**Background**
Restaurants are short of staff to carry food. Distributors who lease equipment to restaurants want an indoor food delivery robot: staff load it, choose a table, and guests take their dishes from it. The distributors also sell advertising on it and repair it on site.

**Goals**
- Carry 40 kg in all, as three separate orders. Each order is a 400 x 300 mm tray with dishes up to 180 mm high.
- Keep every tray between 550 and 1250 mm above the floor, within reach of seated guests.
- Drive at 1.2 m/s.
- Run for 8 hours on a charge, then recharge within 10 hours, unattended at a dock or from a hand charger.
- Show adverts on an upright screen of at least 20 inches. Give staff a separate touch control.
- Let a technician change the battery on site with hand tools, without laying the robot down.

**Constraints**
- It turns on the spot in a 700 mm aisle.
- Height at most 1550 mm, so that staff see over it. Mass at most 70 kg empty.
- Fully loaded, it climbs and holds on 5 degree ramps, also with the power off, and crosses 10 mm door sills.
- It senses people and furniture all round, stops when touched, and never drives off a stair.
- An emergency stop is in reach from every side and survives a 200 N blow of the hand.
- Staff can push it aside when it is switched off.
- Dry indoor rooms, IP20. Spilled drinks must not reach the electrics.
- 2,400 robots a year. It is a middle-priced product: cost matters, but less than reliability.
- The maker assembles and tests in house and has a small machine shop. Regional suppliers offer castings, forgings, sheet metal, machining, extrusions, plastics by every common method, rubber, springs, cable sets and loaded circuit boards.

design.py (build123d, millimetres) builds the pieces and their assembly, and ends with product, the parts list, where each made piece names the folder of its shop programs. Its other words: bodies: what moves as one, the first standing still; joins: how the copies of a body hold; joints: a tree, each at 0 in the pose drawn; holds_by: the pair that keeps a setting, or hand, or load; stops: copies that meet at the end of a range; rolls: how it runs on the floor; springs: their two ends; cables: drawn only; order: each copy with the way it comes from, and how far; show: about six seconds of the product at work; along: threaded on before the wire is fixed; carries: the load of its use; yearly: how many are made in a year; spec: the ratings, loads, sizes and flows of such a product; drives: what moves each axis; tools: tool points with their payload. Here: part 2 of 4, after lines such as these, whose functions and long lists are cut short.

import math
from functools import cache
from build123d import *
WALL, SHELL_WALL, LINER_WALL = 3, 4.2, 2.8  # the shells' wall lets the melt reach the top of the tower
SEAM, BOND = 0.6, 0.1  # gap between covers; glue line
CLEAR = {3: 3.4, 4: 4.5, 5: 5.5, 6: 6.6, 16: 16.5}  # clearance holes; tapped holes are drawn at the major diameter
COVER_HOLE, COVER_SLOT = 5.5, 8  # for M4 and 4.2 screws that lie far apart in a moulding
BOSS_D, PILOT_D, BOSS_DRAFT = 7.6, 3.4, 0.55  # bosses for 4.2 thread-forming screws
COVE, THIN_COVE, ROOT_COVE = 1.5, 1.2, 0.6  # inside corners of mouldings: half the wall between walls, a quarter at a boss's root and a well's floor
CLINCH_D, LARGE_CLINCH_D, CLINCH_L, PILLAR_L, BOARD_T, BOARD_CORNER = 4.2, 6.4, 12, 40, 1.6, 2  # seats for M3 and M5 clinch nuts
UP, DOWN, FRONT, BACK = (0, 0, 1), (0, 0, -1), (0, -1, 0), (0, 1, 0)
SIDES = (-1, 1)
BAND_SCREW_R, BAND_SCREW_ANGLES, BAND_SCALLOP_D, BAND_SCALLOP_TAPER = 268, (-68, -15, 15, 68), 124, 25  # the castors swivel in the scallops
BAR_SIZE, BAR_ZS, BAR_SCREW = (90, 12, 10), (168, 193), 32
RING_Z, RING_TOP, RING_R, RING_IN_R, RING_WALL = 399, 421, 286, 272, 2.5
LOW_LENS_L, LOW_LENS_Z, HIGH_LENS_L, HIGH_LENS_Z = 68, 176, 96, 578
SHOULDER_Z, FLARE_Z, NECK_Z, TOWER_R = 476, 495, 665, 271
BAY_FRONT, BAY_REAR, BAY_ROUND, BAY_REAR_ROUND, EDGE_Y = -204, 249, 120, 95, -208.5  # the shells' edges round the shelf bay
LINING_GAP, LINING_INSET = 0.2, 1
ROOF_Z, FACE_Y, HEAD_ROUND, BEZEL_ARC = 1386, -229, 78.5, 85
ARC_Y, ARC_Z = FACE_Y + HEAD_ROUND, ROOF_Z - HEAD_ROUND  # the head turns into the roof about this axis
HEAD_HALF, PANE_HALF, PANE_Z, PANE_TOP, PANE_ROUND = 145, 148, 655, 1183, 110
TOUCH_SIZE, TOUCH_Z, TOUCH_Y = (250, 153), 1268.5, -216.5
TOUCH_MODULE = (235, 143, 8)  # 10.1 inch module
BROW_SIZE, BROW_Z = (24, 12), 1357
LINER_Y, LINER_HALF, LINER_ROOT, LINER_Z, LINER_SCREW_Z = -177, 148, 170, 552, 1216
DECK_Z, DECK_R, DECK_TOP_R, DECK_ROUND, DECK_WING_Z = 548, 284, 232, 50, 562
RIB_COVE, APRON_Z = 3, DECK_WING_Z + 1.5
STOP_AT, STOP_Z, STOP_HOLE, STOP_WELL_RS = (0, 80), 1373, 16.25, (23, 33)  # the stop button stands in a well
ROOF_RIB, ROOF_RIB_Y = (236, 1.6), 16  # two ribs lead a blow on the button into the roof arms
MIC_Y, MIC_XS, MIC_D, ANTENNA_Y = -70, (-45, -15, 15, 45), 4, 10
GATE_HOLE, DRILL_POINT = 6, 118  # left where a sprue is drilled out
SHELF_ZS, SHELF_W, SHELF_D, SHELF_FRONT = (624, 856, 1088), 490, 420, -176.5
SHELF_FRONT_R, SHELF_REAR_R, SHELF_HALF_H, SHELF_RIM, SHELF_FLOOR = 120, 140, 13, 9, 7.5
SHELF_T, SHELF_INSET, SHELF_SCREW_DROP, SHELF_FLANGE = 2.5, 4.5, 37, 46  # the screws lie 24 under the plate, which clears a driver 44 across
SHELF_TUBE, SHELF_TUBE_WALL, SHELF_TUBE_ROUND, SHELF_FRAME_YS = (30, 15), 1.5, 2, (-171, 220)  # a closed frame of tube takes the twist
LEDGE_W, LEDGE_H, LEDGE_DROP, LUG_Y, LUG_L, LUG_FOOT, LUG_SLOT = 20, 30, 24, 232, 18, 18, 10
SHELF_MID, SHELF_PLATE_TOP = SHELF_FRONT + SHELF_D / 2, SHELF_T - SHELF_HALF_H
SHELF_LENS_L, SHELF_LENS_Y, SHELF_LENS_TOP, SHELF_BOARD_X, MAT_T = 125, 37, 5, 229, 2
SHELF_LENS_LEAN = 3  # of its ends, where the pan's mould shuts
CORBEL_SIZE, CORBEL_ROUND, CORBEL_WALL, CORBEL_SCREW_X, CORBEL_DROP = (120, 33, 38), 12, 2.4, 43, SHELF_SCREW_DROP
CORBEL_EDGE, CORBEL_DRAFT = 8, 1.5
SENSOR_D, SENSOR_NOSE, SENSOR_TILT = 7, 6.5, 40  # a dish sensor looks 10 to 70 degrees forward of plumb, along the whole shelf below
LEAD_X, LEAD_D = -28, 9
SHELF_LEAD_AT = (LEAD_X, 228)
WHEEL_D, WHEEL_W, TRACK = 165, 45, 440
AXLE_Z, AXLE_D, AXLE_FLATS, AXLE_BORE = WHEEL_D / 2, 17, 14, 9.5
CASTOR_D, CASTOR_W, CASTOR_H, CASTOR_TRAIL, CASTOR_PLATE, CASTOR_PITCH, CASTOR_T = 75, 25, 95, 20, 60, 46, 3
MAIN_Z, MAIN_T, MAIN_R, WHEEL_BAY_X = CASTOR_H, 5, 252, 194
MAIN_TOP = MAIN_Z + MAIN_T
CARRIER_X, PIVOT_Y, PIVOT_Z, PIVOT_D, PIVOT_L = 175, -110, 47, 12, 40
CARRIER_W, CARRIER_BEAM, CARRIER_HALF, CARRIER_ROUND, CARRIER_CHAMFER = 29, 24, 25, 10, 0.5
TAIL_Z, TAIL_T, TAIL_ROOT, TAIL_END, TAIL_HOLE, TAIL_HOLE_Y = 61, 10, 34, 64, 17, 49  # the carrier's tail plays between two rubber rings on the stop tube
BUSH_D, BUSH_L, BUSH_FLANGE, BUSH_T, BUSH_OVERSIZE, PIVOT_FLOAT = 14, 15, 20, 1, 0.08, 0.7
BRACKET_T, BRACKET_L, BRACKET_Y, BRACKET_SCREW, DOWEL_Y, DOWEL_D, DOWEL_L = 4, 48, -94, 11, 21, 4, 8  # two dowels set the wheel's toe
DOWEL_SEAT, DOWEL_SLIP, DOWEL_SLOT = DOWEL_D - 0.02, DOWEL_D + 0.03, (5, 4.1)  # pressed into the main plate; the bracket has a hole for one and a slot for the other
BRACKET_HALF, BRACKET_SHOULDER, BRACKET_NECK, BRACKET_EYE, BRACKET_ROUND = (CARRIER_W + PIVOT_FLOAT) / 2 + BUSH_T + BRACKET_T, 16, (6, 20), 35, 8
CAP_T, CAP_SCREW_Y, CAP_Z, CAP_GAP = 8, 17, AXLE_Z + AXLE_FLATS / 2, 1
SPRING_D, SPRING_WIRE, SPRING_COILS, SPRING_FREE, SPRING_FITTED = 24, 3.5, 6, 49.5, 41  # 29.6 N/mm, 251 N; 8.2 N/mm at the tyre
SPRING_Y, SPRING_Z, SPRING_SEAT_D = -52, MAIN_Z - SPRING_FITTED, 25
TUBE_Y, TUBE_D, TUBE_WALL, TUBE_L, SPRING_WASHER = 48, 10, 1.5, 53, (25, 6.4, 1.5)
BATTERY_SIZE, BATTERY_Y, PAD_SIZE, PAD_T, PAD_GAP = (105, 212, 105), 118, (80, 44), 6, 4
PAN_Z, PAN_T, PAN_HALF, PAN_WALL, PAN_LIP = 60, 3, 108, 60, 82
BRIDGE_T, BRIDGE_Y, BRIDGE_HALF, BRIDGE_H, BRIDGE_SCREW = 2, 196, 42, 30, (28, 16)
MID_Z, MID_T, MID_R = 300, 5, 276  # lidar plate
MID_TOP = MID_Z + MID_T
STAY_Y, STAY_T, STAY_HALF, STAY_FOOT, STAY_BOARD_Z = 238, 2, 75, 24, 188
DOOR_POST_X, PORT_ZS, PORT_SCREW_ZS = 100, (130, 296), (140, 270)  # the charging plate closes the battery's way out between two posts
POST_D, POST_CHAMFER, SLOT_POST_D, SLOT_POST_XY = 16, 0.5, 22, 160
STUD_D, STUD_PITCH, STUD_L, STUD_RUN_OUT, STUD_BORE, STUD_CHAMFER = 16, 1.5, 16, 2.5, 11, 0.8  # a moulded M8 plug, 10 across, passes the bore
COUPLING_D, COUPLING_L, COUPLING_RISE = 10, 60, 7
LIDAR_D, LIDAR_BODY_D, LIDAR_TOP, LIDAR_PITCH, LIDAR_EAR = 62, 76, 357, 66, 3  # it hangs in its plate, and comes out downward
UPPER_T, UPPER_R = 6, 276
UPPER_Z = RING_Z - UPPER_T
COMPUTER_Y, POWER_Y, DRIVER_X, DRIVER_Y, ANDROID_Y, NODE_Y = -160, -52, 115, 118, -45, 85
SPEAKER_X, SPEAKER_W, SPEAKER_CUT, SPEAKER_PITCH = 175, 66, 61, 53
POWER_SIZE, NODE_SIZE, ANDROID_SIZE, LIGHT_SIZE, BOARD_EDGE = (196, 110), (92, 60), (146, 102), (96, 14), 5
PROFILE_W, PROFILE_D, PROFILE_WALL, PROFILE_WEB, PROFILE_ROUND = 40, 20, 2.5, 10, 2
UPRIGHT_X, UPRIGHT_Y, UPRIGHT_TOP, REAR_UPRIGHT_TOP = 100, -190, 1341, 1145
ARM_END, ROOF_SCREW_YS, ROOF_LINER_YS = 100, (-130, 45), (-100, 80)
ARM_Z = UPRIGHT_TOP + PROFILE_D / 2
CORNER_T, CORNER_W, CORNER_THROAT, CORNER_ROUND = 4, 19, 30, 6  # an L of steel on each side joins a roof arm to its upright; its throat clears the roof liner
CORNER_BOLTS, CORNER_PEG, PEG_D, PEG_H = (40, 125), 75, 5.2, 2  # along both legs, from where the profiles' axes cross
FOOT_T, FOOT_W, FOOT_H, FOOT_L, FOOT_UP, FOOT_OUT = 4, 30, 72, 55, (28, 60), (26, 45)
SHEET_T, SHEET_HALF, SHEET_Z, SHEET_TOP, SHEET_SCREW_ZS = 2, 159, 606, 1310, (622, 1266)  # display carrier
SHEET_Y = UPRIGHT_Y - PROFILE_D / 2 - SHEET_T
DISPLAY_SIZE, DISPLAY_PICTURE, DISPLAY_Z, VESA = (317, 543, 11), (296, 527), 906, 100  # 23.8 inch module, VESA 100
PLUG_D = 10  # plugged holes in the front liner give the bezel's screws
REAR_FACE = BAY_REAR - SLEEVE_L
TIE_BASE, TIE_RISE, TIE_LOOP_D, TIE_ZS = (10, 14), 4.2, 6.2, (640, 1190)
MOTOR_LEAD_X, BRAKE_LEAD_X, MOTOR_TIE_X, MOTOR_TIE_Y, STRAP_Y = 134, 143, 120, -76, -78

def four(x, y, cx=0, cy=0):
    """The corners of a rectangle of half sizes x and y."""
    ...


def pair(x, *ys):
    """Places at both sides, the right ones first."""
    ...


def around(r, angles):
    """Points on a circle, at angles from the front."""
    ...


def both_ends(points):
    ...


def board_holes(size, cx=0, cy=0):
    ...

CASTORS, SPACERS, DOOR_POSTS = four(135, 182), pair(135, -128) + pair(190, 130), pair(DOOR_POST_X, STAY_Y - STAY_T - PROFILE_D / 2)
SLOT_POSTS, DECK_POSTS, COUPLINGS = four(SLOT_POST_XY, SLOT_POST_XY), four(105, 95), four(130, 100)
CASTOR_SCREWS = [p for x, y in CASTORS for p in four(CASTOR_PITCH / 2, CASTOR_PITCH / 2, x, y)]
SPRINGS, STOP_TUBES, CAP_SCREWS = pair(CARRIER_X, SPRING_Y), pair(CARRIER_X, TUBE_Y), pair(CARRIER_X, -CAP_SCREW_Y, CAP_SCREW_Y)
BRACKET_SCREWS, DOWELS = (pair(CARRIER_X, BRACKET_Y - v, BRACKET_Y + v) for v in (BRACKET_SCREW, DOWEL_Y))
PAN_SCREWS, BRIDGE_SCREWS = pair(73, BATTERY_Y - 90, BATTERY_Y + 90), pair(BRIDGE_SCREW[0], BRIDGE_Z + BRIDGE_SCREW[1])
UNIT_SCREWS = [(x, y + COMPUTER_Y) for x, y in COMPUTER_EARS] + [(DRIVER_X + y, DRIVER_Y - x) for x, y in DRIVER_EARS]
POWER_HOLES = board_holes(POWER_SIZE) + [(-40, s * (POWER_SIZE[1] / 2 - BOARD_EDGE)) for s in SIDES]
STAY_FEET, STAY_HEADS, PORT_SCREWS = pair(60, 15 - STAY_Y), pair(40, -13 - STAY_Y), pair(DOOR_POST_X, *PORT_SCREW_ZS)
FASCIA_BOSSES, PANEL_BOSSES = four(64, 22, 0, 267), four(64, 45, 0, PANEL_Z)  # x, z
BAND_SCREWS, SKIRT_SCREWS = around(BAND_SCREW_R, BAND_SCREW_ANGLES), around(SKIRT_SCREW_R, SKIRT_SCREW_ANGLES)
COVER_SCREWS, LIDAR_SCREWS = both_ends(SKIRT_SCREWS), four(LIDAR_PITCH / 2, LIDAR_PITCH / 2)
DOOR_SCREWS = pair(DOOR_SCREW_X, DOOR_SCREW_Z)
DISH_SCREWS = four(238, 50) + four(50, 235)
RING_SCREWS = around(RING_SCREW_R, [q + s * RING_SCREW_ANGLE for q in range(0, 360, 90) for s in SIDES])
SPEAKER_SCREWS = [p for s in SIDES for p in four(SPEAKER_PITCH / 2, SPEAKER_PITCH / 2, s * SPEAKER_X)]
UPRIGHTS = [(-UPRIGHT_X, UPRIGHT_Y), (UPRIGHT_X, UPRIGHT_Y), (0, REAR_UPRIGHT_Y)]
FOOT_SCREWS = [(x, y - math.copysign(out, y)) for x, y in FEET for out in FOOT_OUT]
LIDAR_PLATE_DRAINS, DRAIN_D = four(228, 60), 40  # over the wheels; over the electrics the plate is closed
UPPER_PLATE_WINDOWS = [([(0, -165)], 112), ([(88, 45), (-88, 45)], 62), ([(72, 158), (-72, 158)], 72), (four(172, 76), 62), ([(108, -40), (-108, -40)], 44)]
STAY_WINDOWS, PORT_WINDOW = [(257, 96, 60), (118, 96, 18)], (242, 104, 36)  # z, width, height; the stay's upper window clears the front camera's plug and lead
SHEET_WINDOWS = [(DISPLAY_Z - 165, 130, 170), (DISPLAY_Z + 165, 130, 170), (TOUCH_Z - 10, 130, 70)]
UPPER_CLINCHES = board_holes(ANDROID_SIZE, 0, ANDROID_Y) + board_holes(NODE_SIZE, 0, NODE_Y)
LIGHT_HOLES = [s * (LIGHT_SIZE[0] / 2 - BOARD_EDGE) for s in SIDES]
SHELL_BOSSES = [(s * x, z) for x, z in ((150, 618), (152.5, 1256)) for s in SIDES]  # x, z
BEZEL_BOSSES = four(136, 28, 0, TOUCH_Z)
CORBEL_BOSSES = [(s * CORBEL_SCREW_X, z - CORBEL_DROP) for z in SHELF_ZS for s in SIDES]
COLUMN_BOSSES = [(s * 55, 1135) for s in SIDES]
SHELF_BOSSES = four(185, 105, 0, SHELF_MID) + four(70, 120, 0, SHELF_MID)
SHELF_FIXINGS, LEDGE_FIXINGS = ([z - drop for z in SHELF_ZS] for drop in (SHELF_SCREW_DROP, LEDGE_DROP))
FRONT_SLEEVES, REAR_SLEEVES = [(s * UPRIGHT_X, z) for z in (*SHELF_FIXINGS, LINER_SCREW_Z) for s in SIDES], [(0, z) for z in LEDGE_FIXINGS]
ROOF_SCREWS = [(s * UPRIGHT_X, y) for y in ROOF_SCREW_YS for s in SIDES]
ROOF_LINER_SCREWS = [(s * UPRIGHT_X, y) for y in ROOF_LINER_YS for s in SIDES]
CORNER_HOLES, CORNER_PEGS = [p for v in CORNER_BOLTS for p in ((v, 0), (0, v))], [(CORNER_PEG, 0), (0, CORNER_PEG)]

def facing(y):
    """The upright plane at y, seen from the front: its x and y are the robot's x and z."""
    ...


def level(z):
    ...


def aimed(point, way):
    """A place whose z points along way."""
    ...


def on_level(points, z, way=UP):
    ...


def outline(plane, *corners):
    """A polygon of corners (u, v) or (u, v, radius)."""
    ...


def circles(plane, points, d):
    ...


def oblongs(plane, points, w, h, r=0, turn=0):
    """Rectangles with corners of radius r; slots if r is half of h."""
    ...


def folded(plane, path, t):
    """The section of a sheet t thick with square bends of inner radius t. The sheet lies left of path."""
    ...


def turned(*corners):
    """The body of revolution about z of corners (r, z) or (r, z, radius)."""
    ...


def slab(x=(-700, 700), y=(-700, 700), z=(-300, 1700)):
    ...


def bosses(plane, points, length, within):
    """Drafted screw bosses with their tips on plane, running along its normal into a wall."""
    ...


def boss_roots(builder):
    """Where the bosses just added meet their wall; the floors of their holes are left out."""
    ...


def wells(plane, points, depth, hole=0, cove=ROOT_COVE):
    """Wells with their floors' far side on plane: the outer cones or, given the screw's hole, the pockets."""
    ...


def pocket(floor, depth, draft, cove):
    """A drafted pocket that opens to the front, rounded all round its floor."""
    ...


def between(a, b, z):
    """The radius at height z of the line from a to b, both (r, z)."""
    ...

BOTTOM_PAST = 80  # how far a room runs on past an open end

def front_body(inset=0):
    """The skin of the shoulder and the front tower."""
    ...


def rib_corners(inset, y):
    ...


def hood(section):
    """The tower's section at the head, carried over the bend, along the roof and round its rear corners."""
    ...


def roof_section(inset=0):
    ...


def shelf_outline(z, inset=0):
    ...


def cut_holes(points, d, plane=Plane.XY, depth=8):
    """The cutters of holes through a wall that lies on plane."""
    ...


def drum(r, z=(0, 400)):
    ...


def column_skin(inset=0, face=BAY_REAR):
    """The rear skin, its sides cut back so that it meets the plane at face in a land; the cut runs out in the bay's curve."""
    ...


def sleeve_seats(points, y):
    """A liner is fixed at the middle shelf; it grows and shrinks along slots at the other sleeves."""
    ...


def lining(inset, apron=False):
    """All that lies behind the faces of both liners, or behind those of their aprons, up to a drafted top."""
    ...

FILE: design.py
@cache
def behind_liners(inset=0):
    """All that lies behind the liners and their aprons."""
    with BuildPart() as body:
        add(lining(inset))
        add(lining(inset, apron=True))
        fillet(body.edges(Select.NEW).filter_by_position(Axis.Z, DECK_WING_Z, APRON_Z + 9), COVE)
    return body.part


def liner_wall(skin, y):
    with BuildPart() as wall:
        add(behind_liners() & slab(y=y, z=(LINER_Z, ARC_Z - SEAM)))
        add(behind_liners(LINER_WALL), mode=Mode.SUBTRACT)
        add(skin, mode=Mode.INTERSECT)
    return wall.part


FRONT_GATE, REAR_GATE = aimed((0, LINER_Y, SHELF_ZS[1]), FRONT), aimed((0, REAR_FACE, SHELF_ZS[1]), BACK)  # behind the middle shelf


def gate_dimple():
    """What a drill's point leaves where it takes a sprue off; the wall stays closed."""
    return turned((0, 0), (GATE_HOLE / 2, 0), (0, GATE_HOLE / 2 / math.tan(math.radians(DRILL_POINT / 2))))


def front_liner_moulding():
    with BuildPart() as liner:
        add(liner_wall(front_body(LINING_INSET), (-300, 0)))
        add(sleeve_seats(FRONT_SLEEVES, LINER_Y), mode=Mode.SUBTRACT)
        add(cut_holes(BEZEL_BOSSES, PLUG_D, facing(LINER_Y)), mode=Mode.SUBTRACT)
    return liner.part


def make_front_liner():
    with BuildPart() as liner:
        add(front_liner_moulding())
        add(FRONT_GATE * gate_dimple(), mode=Mode.SUBTRACT)
    return liner.part


def rear_liner_moulding():
    with BuildPart() as liner:
        add(liner_wall(column_skin(LINING_INSET, REAR_FACE), (0, 300)))
        add(sleeve_seats(REAR_SLEEVES, BAY_REAR), mode=Mode.SUBTRACT)
        for points, d in ((CORBEL_BOSSES + COLUMN_BOSSES, COVER_HOLE), ([(LEAD_X, z) for z in LEDGE_FIXINGS], LEAD_D)):
            add(cut_holes(points, d, facing(BAY_REAR)), mode=Mode.SUBTRACT)
    return liner.part


def make_rear_liner():
    with BuildPart() as liner:
        add(rear_liner_moulding())
        add(REAR_GATE * gate_dimple(), mode=Mode.SUBTRACT)
    return liner.part


def head_side(inset, foot, top=ROOF_Z):
    """The head seen from the side: all behind its face, inset."""
    return outline(Plane.YZ, (FACE_Y + inset, foot), (ARC_Y + 60, foot), (ARC_Y + 60, top - inset), (FACE_Y + inset, top - inset, ARC_Y - FACE_Y - inset))


def touch_outline(y, grow=0):
    return oblongs(facing(y), [(0, TOUCH_Z)], TOUCH_SIZE[0] + 2 * grow, TOUCH_SIZE[1] + 2 * grow, 9 + grow)


def module_outline(y, grow=0):
    return oblongs(facing(y), [(0, TOUCH_Z)], TOUCH_MODULE[0] + 2 * grow, TOUCH_MODULE[1] + 2 * grow, 1 + grow)


LEDGE_RISE = 1.2  # draft of the ledge over the pane
BEZEL_END = ARC_Y - (ARC_Y - FACE_Y) * math.cos(math.radians(BEZEL_ARC))


def ledge_side(lift):
    tip, foot = -TOWER_R - 1, PANE_TOP + SEAM + lift
    return outline(Plane.YZ, (tip, foot), (FACE_Y + 2 * WALL, foot + LEDGE_RISE), (FACE_Y + 2 * WALL, PANE_TOP - BOTTOM_PAST), (tip, PANE_TOP - BOTTOM_PAST))


@cache
def bezel_room():
    back, past = TOUCH_Y + 2.5, 10  # the back of the screen's pocket; its wall is drawn on past it, so that its blend runs all round
    with BuildPart() as behind:
        extrude(head_side(WALL, PANE_TOP - BOTTOM_PAST), 220, both=True)
    with BuildPart() as room:
        add(behind.part)
        extrude(touch_outline(back + past, 2.45), 15 + past, taper=-2, mode=Mode.SUBTRACT)
        fillet(room.edges(Select.NEW), THIN_COVE)
        add(behind.part & slab(y=(back, 0)))
        extrude(ledge_side(0), 220, both=True)
    return room.part


def make_head_bezel():
    with BuildPart() as bezel:
        extrude(head_side(0, PANE_TOP), HEAD_HALF - SEAM, both=True)
        extrude(ledge_side(WALL), HEAD_HALF - SEAM, both=True)
        fillet(bezel.edges().sort_by_distance((0, FACE_Y, PANE_TOP + 2 * WALL))[0], COVE)
        add(drum(TOWER_R, (PANE_Z, ROOF_Z + 9)), mode=Mode.INTERSECT)
        add(bezel_room(), mode=Mode.SUBTRACT)
        split(bisect_by=facing(BEZEL_END - SEAM))
        add(pocket(touch_outline(TOUCH_Y, SEAM), 15, 2, THIN_COVE), mode=Mode.SUBTRACT)
        extrude(module_outline(TOUCH_Y, 0.5), -4, mode=Mode.SUBTRACT)
        extrude(oblongs(facing(-190), [(0, BROW_Z)], *BROW_SIZE, 9), 40, mode=Mode.SUBTRACT)
        add(bosses(facing(SHEET_Y), BEZEL_BOSSES, 30, slab(y=(FACE_Y + 1, 0))))
        fillet(boss_roots(bezel), ROOT_COVE)
    return bezel.part


def stop_well(grow=0):
    low, high = STOP_WELL_RS
    radius = lambda z: between((low, STOP_Z), (high, ROOF_Z), z) + grow * math.hypot(1, (high - low) / (ROOF_Z - STOP_Z))
    return Pos(*STOP_AT) * turned((0, STOP_Z - grow), (radius(STOP_Z - grow), STOP_Z - grow, 4 + grow), (radius(ROOF_Z + 1), ROOF_Z + 1), (0, ROOF_Z + 1))


@cache
def roof_room():
    with BuildPart() as room:
        add(hood(roof_section(WALL)))
        add(stop_well(WALL), mode=Mode.SUBTRACT)
    return room.part


def roof_moulding():
    with BuildPart() as roof:
        add(hood(roof_section()))
        add(roof_room(), mode=Mode.SUBTRACT)
        add(slab((-HEAD_HALF, HEAD_HALF), (-300, BEZEL_END)), mode=Mode.SUBTRACT)
        add(bosses(level(UPRIGHT_TOP + PROFILE_D), ROOF_SCREWS, 30, slab(z=(ARC_Z, ROOF_Z - 1))))
        ribs = [(STOP_AT[0], STOP_AT[1] + s * ROOF_RIB_Y) for s in SIDES]
        extrude(oblongs(level(UPRIGHT_TOP + PROFILE_D), ribs, *ROOF_RIB), ROOF_Z - 1 - UPRIGHT_TOP - PROFILE_D, taper=-BOSS_DRAFT)
        add(stop_well(), mode=Mode.SUBTRACT)
        add(cut_holes([(x, MIC_Y) for x in MIC_XS], MIC_D + 0.5, level(ROOF_Z)), mode=Mode.SUBTRACT)
    return roof.part


def make_roof():
    with BuildPart() as roof:
        add(roof_moulding())
        add(cut_holes([STOP_AT], STOP_HOLE, level(STOP_Z)), mode=Mode.SUBTRACT)
    return roof.part


CEILING_Z = ARC_Z + ARC_Y - LINER_Y


def ceiling_wells(hole=0):
    return wells(level(UPRIGHT_TOP).rotated((180, 0, 0)), [(x, -y) for x, y in ROOF_LINER_SCREWS], UPRIGHT_TOP - CEILING_Z - (0 if hole else 1), hole, cove=0)


def ceiling_section(inset, half, back):
    """The liner's face, inset, and all behind it as far as back."""
    flange = EDGE_Y + LINING_GAP + LINER_WALL - inset
    return outline(level(ARC_Z), (half, back), (half, flange), *rib_corners(inset, flange), (-half, flange), (-half, back))


@cache
def ceiling_room():
    return hood(outline(level(ARC_Z), *rib_corners(LINER_WALL, EDGE_Y - 2)))


def make_roof_liner():
    with BuildPart() as liner:
        add(hood(ceiling_section(0, math.sqrt(TOWER_R ** 2 - EDGE_Y ** 2) - LINING_INSET, EDGE_Y + LINING_GAP)))
        add(ceiling_room(), mode=Mode.SUBTRACT)
        add(ceiling_wells())
        add(ceiling_wells(CLEAR[5]), mode=Mode.SUBTRACT)
        add(cut_holes([(0, SHELF_MID)], SENSOR_D, level(CEILING_Z)), mode=Mode.SUBTRACT)
    return liner.part


# ---------------------------------------------------------------- shelves (origin: the robot's axis at the shelf's middle height)
@cache
def shelf_room():
    with BuildPart() as room:
        extrude(shelf_outline(SHELF_PLATE_TOP, WALL), SHELF_HALF_H - WALL - SHELF_PLATE_TOP, dir=UP, taper=1)
        extrude(shelf_outline(SHELF_FLOOR - WALL, SHELF_RIM - WALL + 0.5), 9, dir=UP, taper=-2, mode=Mode.SUBTRACT)
    return room.part


def lens_notches():
    with BuildPart() as notches:
        extrude(oblongs(level(SHELF_LENS_TOP), [(s * SHELF_W / 2, SHELF_LENS_Y) for s in SIDES], 9, SHELF_LENS_L + 2 * BOND), -20, taper=-SHELF_LENS_LEAN)
    return notches.part


def make_shelf_pan():
    with BuildPart() as pan:
        extrude(shelf_outline(SHELF_PLATE_TOP), SHELF_HALF_H - SHELF_PLATE_TOP, dir=UP, taper=1)
        fillet(pan.edges().group_by(Axis.Z)[-1], 3)
        extrude(shelf_outline(SHELF_FLOOR, SHELF_RIM + 0.5), 9, dir=UP, taper=-2, mode=Mode.SUBTRACT)
        add(shelf_room(), mode=Mode.SUBTRACT)
        add(lens_notches(), mode=Mode.SUBTRACT)
        add(bosses(level(SHELF_PLATE_TOP), SHELF_BOSSES, 20, slab(z=(-20, SHELF_FLOOR - 1))))
    return pan.part


def make_shelf_lens():
    with BuildPart() as lens:
        top, high = SHELF_LENS_L / 2, SHELF_LENS_TOP - SHELF_PLATE_TOP - BOND
        foot = top + high * math.tan(math.radians(SHELF_LENS_LEAN))
        extrude(outline(Plane.XY, (-foot, 0), (foot, 0), (top, high), (-top, high)), WALL)
    return lens.part


def make_shelf_mat():
    with BuildPart() as mat:
        extrude(shelf_outline(0, SHELF_RIM + 1.5), MAT_T, dir=UP)
    return mat.part


def make_shelf_plate():
    with BuildPart() as plate:
        extrude(shelf_outline(-SHELF_HALF_H, SHELF_INSET), SHELF_T, dir=UP)
        top = SHELF_PLATE_TOP
        extrude(folded(Plane.YZ, [(0, top), (LINER_Y, top), (LINER_Y, -SHELF_FLANGE)], SHELF_T), UPRIGHT_X + SHELF_TUBE[0] / 2 + 3, both=True)
        add(cut_holes([(s * UPRIGHT_X, -SHELF_SCREW_DROP) for s in SIDES], CLEAR[5], facing(LINER_Y)), mode=Mode.SUBTRACT)
        add(cut_holes(SHELF_BOSSES, CLEAR[4], level(top)), mode=Mode.SUBTRACT)
        add(cut_holes([SHELF_LEAD_AT], LEAD_D, level(top)), mode=Mode.SUBTRACT)
    return plate.part


LUG_HOLE = SHELF_SCREW_DROP - SHELF_HALF_H  # under the plate


def make_shelf_lug():
    """Its foot is welded under the shelf plate; its x lies along the robot."""
    with BuildPart() as lug:
        extrude(folded(Plane.YZ, [(0, LEDGE_H), (0, 0), (LUG_FOOT, 0)], SHELF_T), LUG_L / 2, both=True)
        extrude(oblongs(Plane.XZ, [(0, LUG_HOLE)], LUG_SLOT, CLEAR[5], CLEAR[5]), -SHELF_T, mode=Mode.SUBTRACT)
    return lug.part


LEDGE_SCREW_Z, LEDGE_THREAD = SHELF_HALF_H - LEDGE_DROP, (LUG_Y - REAR_FACE + LEDGE_W / 2, -LUG_HOLE)


def make_shelf_ledge():
    """A square block on the rear upright; the shelf lies on its top, at z = 0."""
    with BuildPart() as ledge:
        extrude(oblongs(Plane.XY, [(0, 0)], LEDGE_W, LEDGE_W), -LEDGE_H)
        add(cut_holes([(0, LEDGE_SCREW_Z)], CLEAR[5], Plane.XZ, LEDGE_W), mode=Mode.SUBTRACT)
        add(cut_holes([LEDGE_THREAD], 5, Plane.YZ, LEDGE_W), mode=Mode.SUBTRACT)
    return ledge.part


SHELF_ARM_L, SHELF_RAIL_L = SHELF_FRAME_YS[1] - SHELF_FRAME_YS[0], 2 * UPRIGHT_X - SHELF_TUBE[0]


def shelf_tube(length):
    with BuildPart() as body:
        with BuildSketch():
            RectangleRounded(*SHELF_TUBE, SHELF_TUBE_ROUND)
            offset(amount=-SHELF_TUBE_WALL, mode=Mode.SUBTRACT)
        extrude(amount=length / 2, both=True)
    return body.part


def make_shelf_arm():
    return shelf_tube(SHELF_ARM_L)


def make_shelf_rail():
    return shelf_tube(SHELF_RAIL_L)


@cache
def corbel_body(inset=0):
    """z runs out from the rear liner, y up; the top edge lies on y = 0."""
    w, h, depth = CORBEL_SIZE
    with BuildPart() as body:
        extrude(oblongs(Plane.XY, [(0, 0)], w - 2 * inset, 2 * (h - inset), CORBEL_ROUND - inset), depth - inset, taper=CORBEL_DRAFT)
        fillet(body.edges().group_by(Axis.Z)[-1], CORBEL_EDGE - inset)
        if inset:
            add(wells(Plane.XY, CORBEL_WELLS, depth), mode=Mode.SUBTRACT)
            fillet(body.edges(Select.NEW).filter_by_position(Axis.Z, 1, depth), THIN_COVE)
    return body.part


CORBEL_WELLS = [(s * CORBEL_SCREW_X, SHELF_HALF_H + SEAM - CORBEL_DROP) for s in SIDES]
CORBEL_BEND = CORBEL_SIZE[2] - CORBEL_EDGE  # the sensor looks out through the rounded edge, from its centre
CORBEL_EYE = Plane(origin=(0, CORBEL_EDGE - CORBEL_SIZE[1] + CORBEL_BEND * math.tan(math.radians(CORBEL_DRAFT)), CORBEL_BEND)).rotated((90 - SENSOR_TILT, 0, 0))


def make_low_bracket_cover():
    """The moulding as it comes: no shelf lies under the lowest one."""
    with BuildPart() as cover:
        add(corbel_body())
        add(corbel_body(CORBEL_WALL), mode=Mode.SUBTRACT)
        add(wells(Plane.XY, CORBEL_WELLS, CORBEL_SIZE[2], CLEAR[4]), mode=Mode.SUBTRACT)
        split(bisect_by=Plane.XZ)
    return cover.part


def make_bracket_cover():
    with BuildPart() as cover:
        add(make_low_bracket_cover())
        extrude(circles(CORBEL_EYE, [(0, 0)], SENSOR_D), 2 * CORBEL_EDGE, mode=Mode.SUBTRACT)
    return cover.part


# ---------------------------------------------------------------- chassis and frame
def make_main_plate():
    with BuildPart() as plate:
        with BuildSketch():
            Circle(MAIN_R)
            for angle in BAND_SCREW_ANGLES:
                SlotCenterToCenter(2 * BAND_SCREW_R, 16, rotation=90 + angle)
            with Locations(*CASTORS):
                RectangleRounded(CASTOR_PLATE + 4, CASTOR_PLATE + 4, 8)
            with Locations(*DOOR_POSTS):
                RectangleRounded(PROFILE_W + 8, PROFILE_D + 8, 6)
            with Locations((0, BATTERY_Y)):
                RectangleRounded(BATTERY_SIZE[0] + 2, BATTERY_SIZE[1] + 2, 4, mode=Mode.SUBTRACT)
            with Locations((0, COMPUTER_Y)):
                RectangleRounded(112, 76, 15, mode=Mode.SUBTRACT)
            with Locations(*pair(WHEEL_BAY_X + 40, 0)):
                RectangleRounded(80, WHEEL_D + 18, 6, mode=Mode.SUBTRACT)
            with Locations(*pair(CARRIER_X + 10, 0)):
                RectangleRounded(CARRIER_W + 28, 2 * CARRIER_HALF + 18, 6, mode=Mode.SUBTRACT)
            with Locations(*pair(MOTOR_LEAD_X + 16, -1)):
                SlotOverall(54, 22, mode=Mode.SUBTRACT)
        extrude(amount=MAIN_T)
        for points, d in ((STOP_TUBES + BRACKET_SCREWS, 6), (CASTOR_SCREWS + PAN_SCREWS, 5), (both_ends(BAND_SCREWS) + UNIT_SCREWS + STAY_FEET, 4), ([(0, STRAP_Y)], 3),
                          (SPACERS, CLEAR[6]), (DOOR_POSTS, CLEAR[5]), (DOWELS, DOWEL_SEAT), ([(x, y + POWER_Y) for x, y in POWER_HOLES], CLINCH_D)):
            add(cut_holes(points, d), mode=Mode.SUBTRACT)
    return plate.part


def make_belly_pan():
    """The battery's well; its x lies along the robot."""
    with BuildPart() as pan:
        lip = MAIN_Z - PAN_T - PAN_Z
        extrude(folded(Plane.YZ, [(-PAN_LIP, lip), (-PAN_WALL, lip), (-PAN_WALL, 0), (PAN_WALL, 0), (PAN_WALL, lip), (PAN_LIP, lip)], PAN_T), PAN_HALF, both=True)
        add(cut_holes([(y - BATTERY_Y, x) for x, y in PAN_SCREWS], CLEAR[5], level(lip)), mode=Mode.SUBTRACT)
    return pan.part


def make_battery_bridge():
    """Reaches from the charging plate over the battery, and holds it down in its well."""
    with BuildPart() as bridge:
        plate = STAY_Y - STAY_T
        extrude(folded(Plane.YZ, [(BRIDGE_Y - PAD_SIZE[1] / 2 - 2, 0), (plate, 0), (plate, BRIDGE_H)], BRIDGE_T), BRIDGE_HALF, both=True)
        add(cut_holes(pair(*BRIDGE_SCREW), CLEAR[5], facing(plate)), mode=Mode.SUBTRACT)
    return bridge.part


def make_battery_pad():
    with BuildPart() as pad:  # squeezed by a third
        extrude(oblongs(Plane.XY, [(0, 0)], *PAD_SIZE, 5), PAD_T)
    return pad.part


def make_panel_stay():
    """Stands between the plates at the front, and carries the fascia."""
    with BuildPart() as stay:
        foot, head = STAY_FOOT - STAY_Y, -STAY_Y - STAY_FOOT + STAY_T
        extrude(folded(Plane.YZ, [(head, MID_Z - STAY_T), (-STAY_Y, MID_Z - STAY_T), (-STAY_Y, MAIN_TOP), (foot, MAIN_TOP)], STAY_T), STAY_HALF, both=True)
        web = facing(-STAY_Y)
        add(cut_holes(STAY_FEET, CLEAR[4], level(MAIN_TOP)), mode=Mode.SUBTRACT)
        add(cut_holes(STAY_HEADS, CLINCH_D, level(MID_Z)), mode=Mode.SUBTRACT)
        add(cut_holes(FASCIA_BOSSES, CLEAR[4], web, 3), mode=Mode.SUBTRACT)
        add(cut_holes(board_holes(NODE_SIZE, 0, STAY_BOARD_Z) + [(0, LOW_LENS_Z + v) for v in LIGHT_HOLES], CLINCH_D, web, 3), mode=Mode.SUBTRACT)
        for z, width, height in STAY_WINDOWS:
            extrude(oblongs(web, [(0, z)], width, height, 8), -STAY_T, mode=Mode.SUBTRACT)
    return stay.part

def make_charging_plate():
    """Carries the charging panel and the battery bridge, and swings aside on its leads for the battery. Drawn flat: its y is the robot's z."""
    with BuildPart() as plate:
        (foot, top), (z, width, height) = PORT_ZS, PORT_WINDOW
        extrude(oblongs(Plane.XY, [(0, (foot + top) / 2)], 2 * DOOR_POST_X + 20, top - foot, 6), STAY_T)
        extrude(oblongs(Plane.XY, [(0, z)], width, height, 8), STAY_T, mode=Mode.SUBTRACT)
        for points, d in ((PORT_SCREWS, CLEAR[5]), (PANEL_BOSSES, CLEAR[4]), (DOOR_SCREWS + BRIDGE_SCREWS, LARGE_CLINCH_D)):
            add(cut_holes(points, d), mode=Mode.SUBTRACT)
    return plate.part


def make_lidar_plate():
    with BuildPart() as plate:
        extrude(circles(Plane.XY, [(0, 0)], 2 * MID_R), MID_T)
        for points, d in ((LIDAR_PLATE_DRAINS, DRAIN_D), (SPACERS, CLEAR[6]), (DOOR_POSTS, CLEAR[5]), (SLOT_POSTS, CLEAR[STUD_D]), (STAY_HEADS, CLEAR[3]),
                          (COVER_SCREWS, COVER_HOLE), ([(0, 0)], LIDAR_BODY_D + 1), (LIDAR_SCREWS, 3)):
            add(cut_holes(points, d), mode=Mode.SUBTRACT)
    return plate.part


def make_upper_plate():
    with BuildPart() as plate:
        extrude(circles(Plane.XY, [(0, 0)], 2 * UPPER_R), UPPER_T)
        extrude(oblongs(Plane.XY, [(0, ANDROID_Y)], 112, 96, 15), UPPER_T, mode=Mode.SUBTRACT)
        for points, d in (*UPPER_PLATE_WINDOWS, ([(s * SPEAKER_X, 0) for s in SIDES], SPEAKER_CUT), (SLOT_POSTS, CLEAR[STUD_D]), (UPRIGHTS, CLEAR[5]),
                          (DISH_SCREWS, COVER_HOLE), (DECK_POSTS, CLEAR[4]), (FOOT_SCREWS, 5), (RING_SCREWS, 4), (SPEAKER_SCREWS, 3), (UPPER_CLINCHES, CLINCH_D)):
            add(cut_holes(points, d), mode=Mode.SUBTRACT)
    return plate.part


def tap_drill(d):
    return {3: 2.5, 4: 3.3, 5: 4.2, 6: 5, 8: 6.8}[d]


def blind_depths(d):
    """Depths of the thread and of the drill's full diameter."""
    return 2.5 * d + 1, 2.5 * d + 5


def blind_hole(d, thread=None, depth=None):
    """A tapped blind hole that runs along +z from z = 0 and ends in the drill's point."""
    thread, depth, core = thread or blind_depths(d)[0], depth or blind_depths(d)[1], tap_drill(d) / 2
    return turned((0, 0), (d / 2, 0), (d / 2, thread), (core, thread), (core, depth), (0, depth + core / math.tan(math.radians(DRILL_POINT / 2))))


def post(d, length, thread):
    with BuildPart() as body:
        Cylinder(d / 2, length, align=(Align.CENTER, Align.CENTER, Align.MIN))
        chamfer(body.edges().filter_by(GeomType.CIRCLE), POST_CHAMFER)
        with Locations(Location(), aimed((0, 0, length), DOWN)):
            add(blind_hole(thread), mode=Mode.SUBTRACT)
    return body.part


SPACER_POST, DECK_POST = (POST_D, MID_Z - MAIN_TOP, 6), (12, DECK_Z - LINER_WALL - RING_Z, 4)


def make_spacer_post():
    return post(*SPACER_POST)


def make_deck_post():
    return post(*DECK_POST)


SLOT_POST_L = UPPER_Z - MID_TOP


def make_slot_post():
    """Hollow, for one cable of the tower; M16 x 1.5 at both ends."""
    with BuildPart() as body:
        bore, stud, top = STUD_BORE / 2, STUD_D / 2, SLOT_POST_L + STUD_L
        revolve(outline(Plane.XZ, (bore, -STUD_L), (stud, -STUD_L), (stud, 0), (SLOT_POST_D / 2, 0), (SLOT_POST_D / 2, SLOT_POST_L), (stud, SLOT_POST_L), (stud, top), (bore, top)), Axis.Z)
        rims = body.edges().filter_by(GeomType.CIRCLE).group_by(Axis.Z)
        chamfer(rims[0] + rims[-1], STUD_CHAMFER)
    return body.part


CARRIER_Z, CARRIER_BACK, CARRIER_TOP = PIVOT_Z - CARRIER_BEAM / 2, PIVOT_Z + CARRIER_BEAM / 2, CAP_Z - CAP_GAP
AXLE_SLOT = (AXLE_D + 0.2, AXLE_FLATS - CAP_GAP)
CAP_THREAD = (16, 20)


def carrier_side(plane):
    """The beam from the pivot, the block under the axle, and the tail."""
    half, tail, r = CARRIER_HALF, TAIL_Z + TAIL_T, CARRIER_ROUND
    with BuildSketch() as side:
        add(outline(Plane.XY, (PIVOT_Y, CARRIER_Z), (-half, CARRIER_Z, r), (TAIL_ROOT, TAIL_Z, r), (TAIL_END, TAIL_Z), (TAIL_END, tail), (half, tail, r), (half, CARRIER_TOP),
                    (-half, CARRIER_TOP), (-half, CARRIER_BACK, r), (PIVOT_Y, CARRIER_BACK)))
        add(circles(Plane.XY, [(PIVOT_Y, PIVOT_Z)], CARRIER_BEAM))
    return plane * side.sketch


def make_wheel_carrier():
    """The swing arm, drawn at its own y and z in the robot."""
    with BuildPart() as carrier:
        side = Plane.YZ.offset(-CARRIER_W / 2)
        extrude(carrier_side(side), CARRIER_W, dir=(1, 0, 0))
        extrude(circles(side, [(PIVOT_Y, PIVOT_Z)], BUSH_D), CARRIER_W, mode=Mode.SUBTRACT)  # H7
        chamfer(carrier.edges().filter_by(GeomType.CIRCLE).filter_by(lambda edge: edge.radius < BUSH_D / 2 + 1), CARRIER_CHAMFER)
        extrude(circles(level(SPRING_Z), [(0, SPRING_Y)], SPRING_SEAT_D), CARRIER_BEAM, mode=Mode.SUBTRACT)
        add(cut_holes([(0, TAIL_HOLE_Y)], TAIL_HOLE, level(TAIL_Z), TAIL_T), mode=Mode.SUBTRACT)
        extrude(oblongs(level(CARRIER_TOP), [(0, 0)], 40, AXLE_SLOT[0]), -AXLE_SLOT[1], mode=Mode.SUBTRACT)  # for the hub axle, 14 across flats
        with Locations(*on_level([(0, s * CAP_SCREW_Y) for s in SIDES], CARRIER_TOP, DOWN)):
            add(blind_hole(6, *CAP_THREAD), mode=Mode.SUBTRACT)
    return carrier.part


BRACKET_PIVOT, BRACKET_SEAT = (PIVOT_Y - BRACKET_Y, MAIN_Z - PIVOT_Z), SPRING_Y - BRACKET_Y  # x, z; x
BRACKET_FRONT = BRACKET_PIVOT[0] - CARRIER_BEAM / 2
BRACKET_REAR, BRACKET_TIP = BRACKET_FRONT + BRACKET_L, MAIN_Z - CARRIER_Z
BRACKET_EAR = [(BRACKET_FRONT, BRACKET_TIP, BRACKET_ROUND), (BRACKET_FRONT + CARRIER_BEAM, BRACKET_TIP, BRACKET_ROUND), (BRACKET_REAR, BRACKET_SHOULDER)]  # x, z
BRACKET_TONGUE = [(BRACKET_REAR, BRACKET_NECK[1] / 2), (BRACKET_REAR + BRACKET_NECK[0], BRACKET_NECK[1] / 2, 2), (BRACKET_REAR + BRACKET_NECK[0], BRACKET_EYE / 2, BRACKET_T),
                  (BRACKET_SEAT + BRACKET_EYE / 2, BRACKET_EYE / 2, BRACKET_ROUND)]  # x, y of one side


def make_pivot_bracket():
    """Hangs under the main plate, and is drawn upside down, its x along the robot. Both ears are reamed in line for the shoulder screw; the eye in its tongue holds the spring's top."""
    with BuildPart() as bracket:
        channel = folded(Plane.YZ.offset(BRACKET_FRONT), [(-BRACKET_HALF, BRACKET_TIP), (-BRACKET_HALF, 0), (BRACKET_HALF, 0), (BRACKET_HALF, BRACKET_TIP)], BRACKET_T)
        extrude(channel, BRACKET_L, dir=(1, 0, 0))
        extrude(outline(Plane.XZ, (BRACKET_FRONT, 0), *BRACKET_EAR, (BRACKET_REAR, 0)), BRACKET_HALF, both=True, mode=Mode.INTERSECT)
        extrude(outline(Plane.XY, *BRACKET_TONGUE, *((x, -y, *r) for x, y, *r in BRACKET_TONGUE[::-1])), BRACKET_T, dir=UP)
        add(cut_holes([(BRACKET_SEAT, 0)], SPRING_SEAT_D), mode=Mode.SUBTRACT)
        add(cut_holes([BRACKET_PIVOT], PIVOT_D, Plane.XZ, 2 * BRACKET_HALF), mode=Mode.SUBTRACT)  # H7
        add(cut_holes(pair(BRACKET_SCREW, 0), CLEAR[6]), mode=Mode.SUBTRACT)
        add(cut_holes([(-DOWEL_Y, 0)], DOWEL_SLIP), mode=Mode.SUBTRACT)
        with BuildSketch(), Locations((DOWEL_Y, 0)):
            SlotOverall(*DOWEL_SLOT)
        extrude(amount=BRACKET_T, mode=Mode.SUBTRACT)
    return bracket.part


def make_axle_cap():
    """Clamps the axle's flats, its screws tightened to 6 N m."""
    with BuildPart() as cap:
        extrude(oblongs(Plane.XY, [(0, 0)], CARRIER_W, 2 * CARRIER_HALF, 4), CAP_T)
        add(cut_holes([(0, s * CAP_SCREW_Y) for s in SIDES], CLEAR[6], depth=CAP_T), mode=Mode.SUBTRACT)
    return cap.part


def tube(outer, bore, length):
    with BuildPart() as body:
        with BuildSketch():
            Circle(outer / 2)
            Circle(bore / 2, mode=Mode.SUBTRACT)
        extrude(amount=length)
    return body.part


DROOP_RING, STOP_TUBE = (24, TUBE_D - 0.5, 5), (TUBE_D, TUBE_D - 2 * TUBE_WALL, TUBE_L)


def make_droop_ring():
    """The bump ring is the same."""
    return tube(*DROOP_RING)


def make_stop_tube():
    """Its screw starts while the spring is free, and draws the carrier's tail up until the washer meets this tube."""
    return tube(*STOP_TUBE)


def make_wheel_spring():
    return tube(SPRING_D, SPRING_D - 2 * SPRING_WIRE, SPRING_FITTED)


def profile_section():
    with BuildSketch() as sketch:
        RectangleRounded(PROFILE_W, PROFILE_D, PROFILE_ROUND)
        void = (PROFILE_W - PROFILE_WEB) / 2 - PROFILE_WALL
        with GridLocations(PROFILE_WEB + void, 0, 2, 1):
            RectangleRounded(void, PROFILE_D - 2 * PROFILE_WALL, PROFILE_ROUND, mode=Mode.SUBTRACT)
    return sketch.sketch


def profile(length, tapped, plain=(), ends=(), across=()):
    """A length of the extrusion along z, with M5 threads and plain holes (z, d) through its web, tapped ends, and M5 clearance holes from side to side."""
    with BuildPart() as bar:
        extrude(profile_section(), length)
        for z, d in [*((z, 5) for z in tapped), *plain]:
            add(cut_holes([(0, z)], d, Plane.XZ, PROFILE_D), mode=Mode.SUBTRACT)
        for z in ends:
            add(aimed((0, 0, z), DOWN if z else UP) * blind_hole(5), mode=Mode.SUBTRACT)
        for z in across:
            add(cut_holes([(0, z)], CLEAR[5], Plane.YZ, PROFILE_W), mode=Mode.SUBTRACT)
    return bar.part


FRONT_UPRIGHT = (UPRIGHT_TOP - RING_Z, [*FOOT_UP, *(z - RING_Z for z in (*SHELF_FIXINGS, *SHEET_SCREW_ZS, LINER_SCREW_Z))], [], [0, UPRIGHT_TOP - RING_Z],
                 [ARM_Z - RING_Z - v for v in (*CORNER_BOLTS, CORNER_PEG)])
REAR_UPRIGHT = (REAR_UPRIGHT_TOP - RING_Z, [*FOOT_UP, *(z - RING_Z for z in LEDGE_FIXINGS)], [], [0])
DOOR_POST = (MID_Z - MAIN_TOP, [z - MAIN_TOP for z in PORT_SCREW_ZS], [], [0, MID_Z - MAIN_TOP])
ARM_START = UPRIGHT_Y - PROFILE_D / 2
ROOF_ARM = (ARM_END - ARM_START, [y - ARM_START for y in ROOF_LINER_YS], [(PROFILE_D / 2, CLEAR[5]), *((y - ARM_START, CLEAR[4]) for y in ROOF_SCREW_YS)], [],
            [PROFILE_D / 2 + v for v in (*CORNER_BOLTS, CORNER_PEG)])


def make_front_upright():
    return profile(*FRONT_UPRIGHT)


def make_rear_upright():
    return profile(*REAR_UPRIGHT)


def make_door_post():
    return profile(*DOOR_POST)


def make_roof_arm():
    return profile(*ROOF_ARM)


def corner_outline():
    half, end = CORNER_W / 2, CORNER_BOLTS[1] + CORNER_W / 2
    return [(half, half, CORNER_THROAT), *((u, v, CORNER_ROUND) for u, v in ((half, end), (-half, end), (-half, -half), (end, -half), (end, half)))]


def make_corner_plate():
    """Both legs are alike, so one plate serves either side. A half-sheared peg on each leg locates it in the profile."""
    with BuildPart() as plate:
        extrude(outline(Plane.XY, *corner_outline()), CORNER_T, dir=UP)
        add(cut_holes(CORNER_HOLES, CLEAR[5]), mode=Mode.SUBTRACT)
        extrude(circles(level(CORNER_T), CORNER_PEGS, PEG_D), PEG_H)
        extrude(circles(Plane.XY, CORNER_PEGS, PEG_D), PEG_H, mode=Mode.SUBTRACT)
    return plate.part


def make_foot_bracket():
    with BuildPart() as foot:
        extrude(folded(Plane.YZ, [(0, FOOT_H), (0, 0), (FOOT_L, 0)], FOOT_T), FOOT_W / 2, both=True)
        add(cut_holes([(0, v) for v in FOOT_OUT], CLEAR[5]), mode=Mode.SUBTRACT)
        add(cut_holes([(0, v) for v in FOOT_UP], CLEAR[5], Plane.XZ), mode=Mode.SUBTRACT)
    return foot.part


VESA_HOLES = four(VESA / 2, VESA / 2, 0, DISPLAY_Z)
SHEET_SCREWS = [(s * UPRIGHT_X, z) for z in SHEET_SCREW_ZS for s in SIDES]


def make_display_carrier():
    """Drawn flat: its y is the robot's z."""
    with BuildPart() as sheet:
        tongue = HIGH_LENS_Z - LIGHT_SIZE[0] / 2 - 4
        extrude(outline(Plane.XY, (-SHEET_HALF, SHEET_Z, 4), (-20, SHEET_Z, 8), (-20, tongue, 8), (20, tongue, 8), (20, SHEET_Z, 8), (SHEET_HALF, SHEET_Z, 4),
                        (SHEET_HALF, SHEET_TOP, 4), (-SHEET_HALF, SHEET_TOP, 4)), SHEET_T, dir=UP)
        for z, width, height in SHEET_WINDOWS:
            extrude(oblongs(Plane.XY, [(0, z)], width, height, 15), SHEET_T, mode=Mode.SUBTRACT)
        extrude(oblongs(Plane.XY, SHELL_BOSSES[2:], COVER_SLOT, COVER_HOLE, COVER_HOLE, 90), SHEET_T, mode=Mode.SUBTRACT)
        for points, d in ((VESA_HOLES, CLEAR[4]), (SHELL_BOSSES[:2] + BEZEL_BOSSES, COVER_HOLE), (SHEET_SCREWS, CLEAR[5]), ([(0, HIGH_LENS_Z + v) for v in LIGHT_HOLES], CLINCH_D)):
            add(cut_holes(points, d), mode=Mode.SUBTRACT)
    return sheet.part


BAR_THREAD = (6.6, 8)


def make_contact_bar():
    """Its back lies on z = 0."""
    with BuildPart() as bar:
        length, width, height = BAR_SIZE
        extrude(oblongs(Plane.YZ, [(0, height / 2)], width, height, 2), length / 2, both=True)
        with GridLocations(BAR_SCREW, 0, 3, 1):
            add(blind_hole(4, *BAR_THREAD), mode=Mode.SUBTRACT)
    return bar.part


def circuit_board(size, holes):
    with BuildPart() as board:
        extrude(oblongs(Plane.XY, [(0, 0)], *size, BOARD_CORNER), BOARD_T)
        add(cut_holes(holes, 3.2), mode=Mode.SUBTRACT)
    return board.part


def make_power_board():
    return circuit_board(POWER_SIZE, POWER_HOLES)


def make_controller_board():
    return circuit_board(NODE_SIZE, board_holes(NODE_SIZE))


def make_light_board():
    return circuit_board(LIGHT_SIZE, [(v, 0) for v in LIGHT_HOLES])


# ---------------------------------------------------------------- bought pieces, modelled simply
HEADS = {"ISO7380": {3: (5.7, 1.65, 2), 4: (7.6, 2.2, 2.5), 5: (9.5, 2.75, 3), 6: (10.5, 3.3, 4)},  # across, high, key
         "ISO4762": {5: (8.5, 5, 4), 6: (10, 6, 5)}, "TAPPING": {4.2: (8, 3.4, 3)}}


@cache
def make_screw(name):
    kind, size = name.split()
    d, length = map(float, size.lstrip("M").split("x"))
    across, high, key = HEADS[kind][d]
    tip = (d / 10, 0.8 * d) if kind == "TAPPING" else (0.39 * d, 0.11 * d)
    crown = [(across / 2, 0.9 * high), (0.45 * across, high)] if kind == "ISO4762" else [(across / 2, 0.25 * high), (0.42 * across, 0.65 * high), (0.28 * across, high)]
    with BuildPart() as screw:
        revolve(outline(Plane.XZ, (0, -length), (tip[0], -length), (d / 2, tip[1] - length), (d / 2, 0), (across / 2, 0), *crown, (0, high)), Axis.Z)
        with BuildSketch(level(high)):
            if kind == "TAPPING":
                Rectangle(key + 1, 0.9)
                Rectangle(0.9, key + 1)
            else:
                RegularPolygon(key / 2, 6, major_radius=False)
        extrude(amount=-0.55 * high, mode=Mode.SUBTRACT)
    return screw.part


def nut(flats, bore, height):
    with BuildPart() as body:
        with BuildSketch():
            RegularPolygon(flats / 2, 6, major_radius=False)
            Circle(bore / 2, mode=Mode.SUBTRACT)
        extrude(amount=height)
    return body.part


PILLAR, DOOR_PILLAR = (5.5, 3, 6, 8), (8, 5, 8, 12)  # across flats, thread, stud, tapped depth


def pillar(flats, d, stud, depth):
    with BuildPart() as body:
        add(nut(flats, d, PILLAR_L))
        extrude(circles(level(-stud), [(0, 0)], d), stud + PILLAR_L - depth)
    return body.part


def make_bush():
    bore, seat = PIVOT_D / 2 + 0.02, (BUSH_D + BUSH_OVERSIZE) / 2
    return turned((bore, BUSH_T), (BUSH_FLANGE / 2, BUSH_T), (BUSH_FLANGE / 2, 0), (seat, 0), (seat, BUSH_T + 0.8 - BUSH_L), (seat - 0.4, BUSH_T - BUSH_L), (bore, BUSH_T - BUSH_L))


def make_pivot_screw():
    """ISO 7379 shoulder screw: its shoulder ends on z = 0."""
    with BuildPart() as screw:
        r, top = PIVOT_D / 2 - 0.015, PIVOT_L + 8
        add(turned((0, -16), (4.1, -16), (5, -15.1), (5, -3), (4, -3), (4, 0), (r - 0.3, 0), (r, 0.3), (r, PIVOT_L), (9, PIVOT_L), (9, top - 0.7), (8.3, top), (0, top)))
        with BuildSketch(level(top)):
            RegularPolygon(3, 6, major_radius=False)
        extrude(amount=-4.9, mode=Mode.SUBTRACT)
    return screw.part


def make_pivot_nut():
    with BuildPart() as body:
        add(nut(16, 10, 8.4))
        add(turned((5, 8.4), (7.5, 8.4), (6.4, 11.4), (5, 11.4)))
    return body.part


def make_corner_nut():
    with BuildPart() as body:
        add(nut(8, 5, 4.7))
        add(turned((2.5, 4.7), (3.75, 4.7), (3.2, 6.2), (2.5, 6.2)))
    return body.part


def make_dowel():
    r = DOWEL_D / 2
    return turned((0, 0), (r - 0.4, 0), (r, 0.4), (r, DOWEL_L - 0.4), (r - 0.4, DOWEL_L), (0, DOWEL_L))


def make_hole_plug():
    with BuildPart() as plug:
        shank = PLUG_D / 2 - 0.05
        add(turned((0, 1.5), (6.5, 1.2), (6.5, 0), (shank, 0), (shank, -LINER_WALL), (shank + 0.4, -3.2), (shank - 0.5, -9), (3.9, -9), (3.9, 0), (0, 0)))
        for turn in (0, 90):
            extrude(oblongs(level(-0.8), [(0, 0)], 2 * PLUG_D, 1.4, 0, turn), -9, mode=Mode.SUBTRACT)
    return plug.part


def make_coupling():
    """Plug and socket, screwed together along y, in their clip."""
    with BuildPart() as coupling:
        axis = Plane.XZ.shift_origin((0, 0, COUPLING_RISE))
        extrude(oblongs(Plane.XY, [(0, 0)], 16, 20, 1), 1.5)
        extrude(circles(axis, [(0, 0)], COUPLING_D), COUPLING_L / 2, both=True)
        extrude(circles(axis, [(0, 0)], COUPLING_D + 3), 4, both=True)
    return coupling.part


def clinch_nut(d, seat, across, high):
    return turned((d / 2, -0.9), (seat / 2, -0.9), (seat / 2, 0), (across / 2, 0), (across / 2, high), (d / 2, high))


def make_tie_mount():
    """Its cable runs along y. The tie is drawn round the thickest cable, and is pulled tight on each"""
    with BuildPart() as mount:
        extrude(oblongs(Plane.XY, [(0, 0)], *TIE_BASE, 1), 1)
        extrude(circles(Plane.XZ, [(0, TIE_RISE)], TIE_LOOP_D + 1.8), 1.25, both=True)
        add(cut_holes([(0, TIE_RISE)], TIE_LOOP_D, Plane.XZ), mode=Mode.SUBTRACT)
    return mount.part


# Hub motor: z runs outward along the axle from the tyre's middle
HUB_GAP_R, HUB_DRUM_R, HUB_STACK, HUB_SLOTS, HUB_POLES, HUB_YOKE_RS, HUB_WEB_ZS = 61, 68, 22, 27, 30, (44, 49), (-9, -5)
HUB_BEARING_D, HUB_BEARING_W, HUB_BEARING_ZS, HUB_HOUSING_R = 35, 10, (-22, 8), 21  # 6003
BRAKE_R, BRAKE_TOP, BRAKE_DISC_R, BRAKE_DISC_Z, BRAKE_DISC_T = 42, 16, 38, 10, 3  # springs clamp the disc whenever the coil has no current
AXLE_END, AXLE_SHOULDER = 158 - TRACK / 2, CARRIER_X + CARRIER_W / 2 - TRACK / 2


def hub_teeth():
    with BuildSketch(level(-HUB_STACK / 2)) as teeth:
        Circle(HUB_YOKE_RS[1])
        with PolarLocations(HUB_GAP_R - 7, HUB_SLOTS):
            Rectangle(14, 6.5)
        Circle(HUB_GAP_R - 0.5, mode=Mode.INTERSECT)
        Circle(HUB_YOKE_RS[0], mode=Mode.SUBTRACT)
    return teeth.sketch


def make_hub_stator():
    with BuildPart() as stator:
        r, bore, (near, far), (web, seat), rim = AXLE_D / 2, AXLE_BORE / 2, HUB_BEARING_ZS, HUB_WEB_ZS, HUB_YOKE_RS[0] + 1
        revolve(outline(Plane.XZ, (bore, AXLE_END), (r, AXLE_END), (r, AXLE_SHOULDER), (r + 2.5, AXLE_SHOULDER), (r + 2.5, near - 2), (r, near - 2), (r, near + HUB_BEARING_W), (r + 2, near + HUB_BEARING_W),
                        (r + 2, web), (rim, web), (rim, seat), (r + 2, seat), (r + 2, far), (r, far), (r, far + HUB_BEARING_W), (0, far + HUB_BEARING_W), (0, seat), (bore, seat)), Axis.Z)
        extrude(oblongs(level(AXLE_END), [(0, s * (AXLE_FLATS / 2 + 2)) for s in SIDES], 20, 4), AXLE_SHOULDER - AXLE_END, mode=Mode.SUBTRACT)
        extrude(hub_teeth(), HUB_STACK)
    return stator.part


def make_hub_winding():
    with BuildPart() as winding:
        add(turned((50, -14, 2), (58, -14, 2), (58, 14, 2), (50, 14, 2)))
        extrude(hub_teeth(), HUB_STACK, mode=Mode.SUBTRACT)
    return winding.part


def make_hub_magnets():
    with BuildPart() as magnets:
        add(tube(2 * HUB_GAP_R + 6, 2 * HUB_GAP_R, HUB_STACK))
        with PolarLocations(HUB_GAP_R, HUB_POLES):
            Box(5, 1.5, 3 * HUB_STACK, mode=Mode.SUBTRACT)
    return magnets.part


def make_hub_brake():
    """Magnet, armature and counterplate, on the stator's web; its coil and springs aren't drawn"""
    bore, groove, near, far = HUB_HOUSING_R + 1.5, BRAKE_DISC_R + 0.5, BRAKE_DISC_Z - 0.1, BRAKE_DISC_Z + BRAKE_DISC_T + 0.1
    return turned((bore, HUB_WEB_ZS[1]), (BRAKE_R, HUB_WEB_ZS[1]), (BRAKE_R, BRAKE_TOP), (bore, BRAKE_TOP), (bore, far), (groove, far), (groove, near), (bore, near))


def make_hub_rotor():
    inner, seat, near = HUB_GAP_R + 3, HUB_BEARING_D / 2, HUB_BEARING_ZS[1]
    return turned((inner, -18), (HUB_DRUM_R, -18), (HUB_DRUM_R, 21.5, 2), (0, 21.5), (0, 19), (seat - 3, 19), (seat - 3, 18), (seat, 18), (seat, near), (HUB_HOUSING_R, near), (HUB_HOUSING_R, 18), (inner, 18))


def make_hub_cover():
    with BuildPart() as cover:
        seat, near, far = HUB_BEARING_D / 2, HUB_BEARING_ZS[0], HUB_BEARING_ZS[0] + HUB_BEARING_W
        add(turned((seat - 3, -23.5), (23, -23.5), (26, -21), (HUB_DRUM_R, -21), (HUB_DRUM_R, -18), (HUB_HOUSING_R, -18), (HUB_HOUSING_R, far), (seat, far), (seat, near), (seat - 3, near)))
        extrude(circles(level(-21), around(HUB_DRUM_R - 4, range(0, 360, 60)), 6), -1.5)
    return cover.part


def make_tyre():
    r, half = WHEEL_D / 2, WHEEL_W / 2
    grooves = [p for z in (-8, 8) for p in ((r, z - 1.5), (r - 2, z - 1), (r - 2, z + 1), (r, z + 1.5))]
    return turned((HUB_DRUM_R, -half), (r, -half, 7), *grooves, (r, half, 7), (HUB_DRUM_R, half))


def make_castor_plate():
    with BuildPart() as plate:
        extrude(oblongs(Plane.XY, [(0, 0)], CASTOR_PLATE, CASTOR_PLATE, 6), -CASTOR_T)
        add(cut_holes(four(CASTOR_PITCH / 2, CASTOR_PITCH / 2), CLEAR[5]), mode=Mode.SUBTRACT)
        add(turned((0, -1), (21, -1), (21, -8, 2), (5, -8), (5, -13.1), (9, -13.1), (9, -15), (0, -15)))
    return plate.part


CASTOR_AXLE = CASTOR_D / 2 - CASTOR_H


def make_castor_fork():
    with BuildPart() as fork:
        add(turned((5.05, -8.05), (21, -8.05), (21, -13, 2), (5.05, -13)))
        leg = [(-14, -10), (14, -10), (CASTOR_TRAIL + 12, CASTOR_AXLE - 9, 8), (CASTOR_TRAIL - 6, CASTOR_AXLE - 9, 6)]
        for x in (-17.5, 15):
            extrude(outline(Plane.YZ.offset(x), *leg), 2.5, dir=(1, 0, 0))
        extrude(circles(Plane.YZ, [(CASTOR_TRAIL, CASTOR_AXLE)], 6), 18, both=True)
    return fork.part


def make_castor_wheel():
    r, half = CASTOR_D / 2, CASTOR_W / 2
    side = [(3.04, 14.9), (8, 14.9), (9, 6), (r - 9.5, 6), (r - 8.5, half)]
    return turned(*((u, -v) for u, v in side), (r, -half, 5), (r, half, 5), *side[::-1])
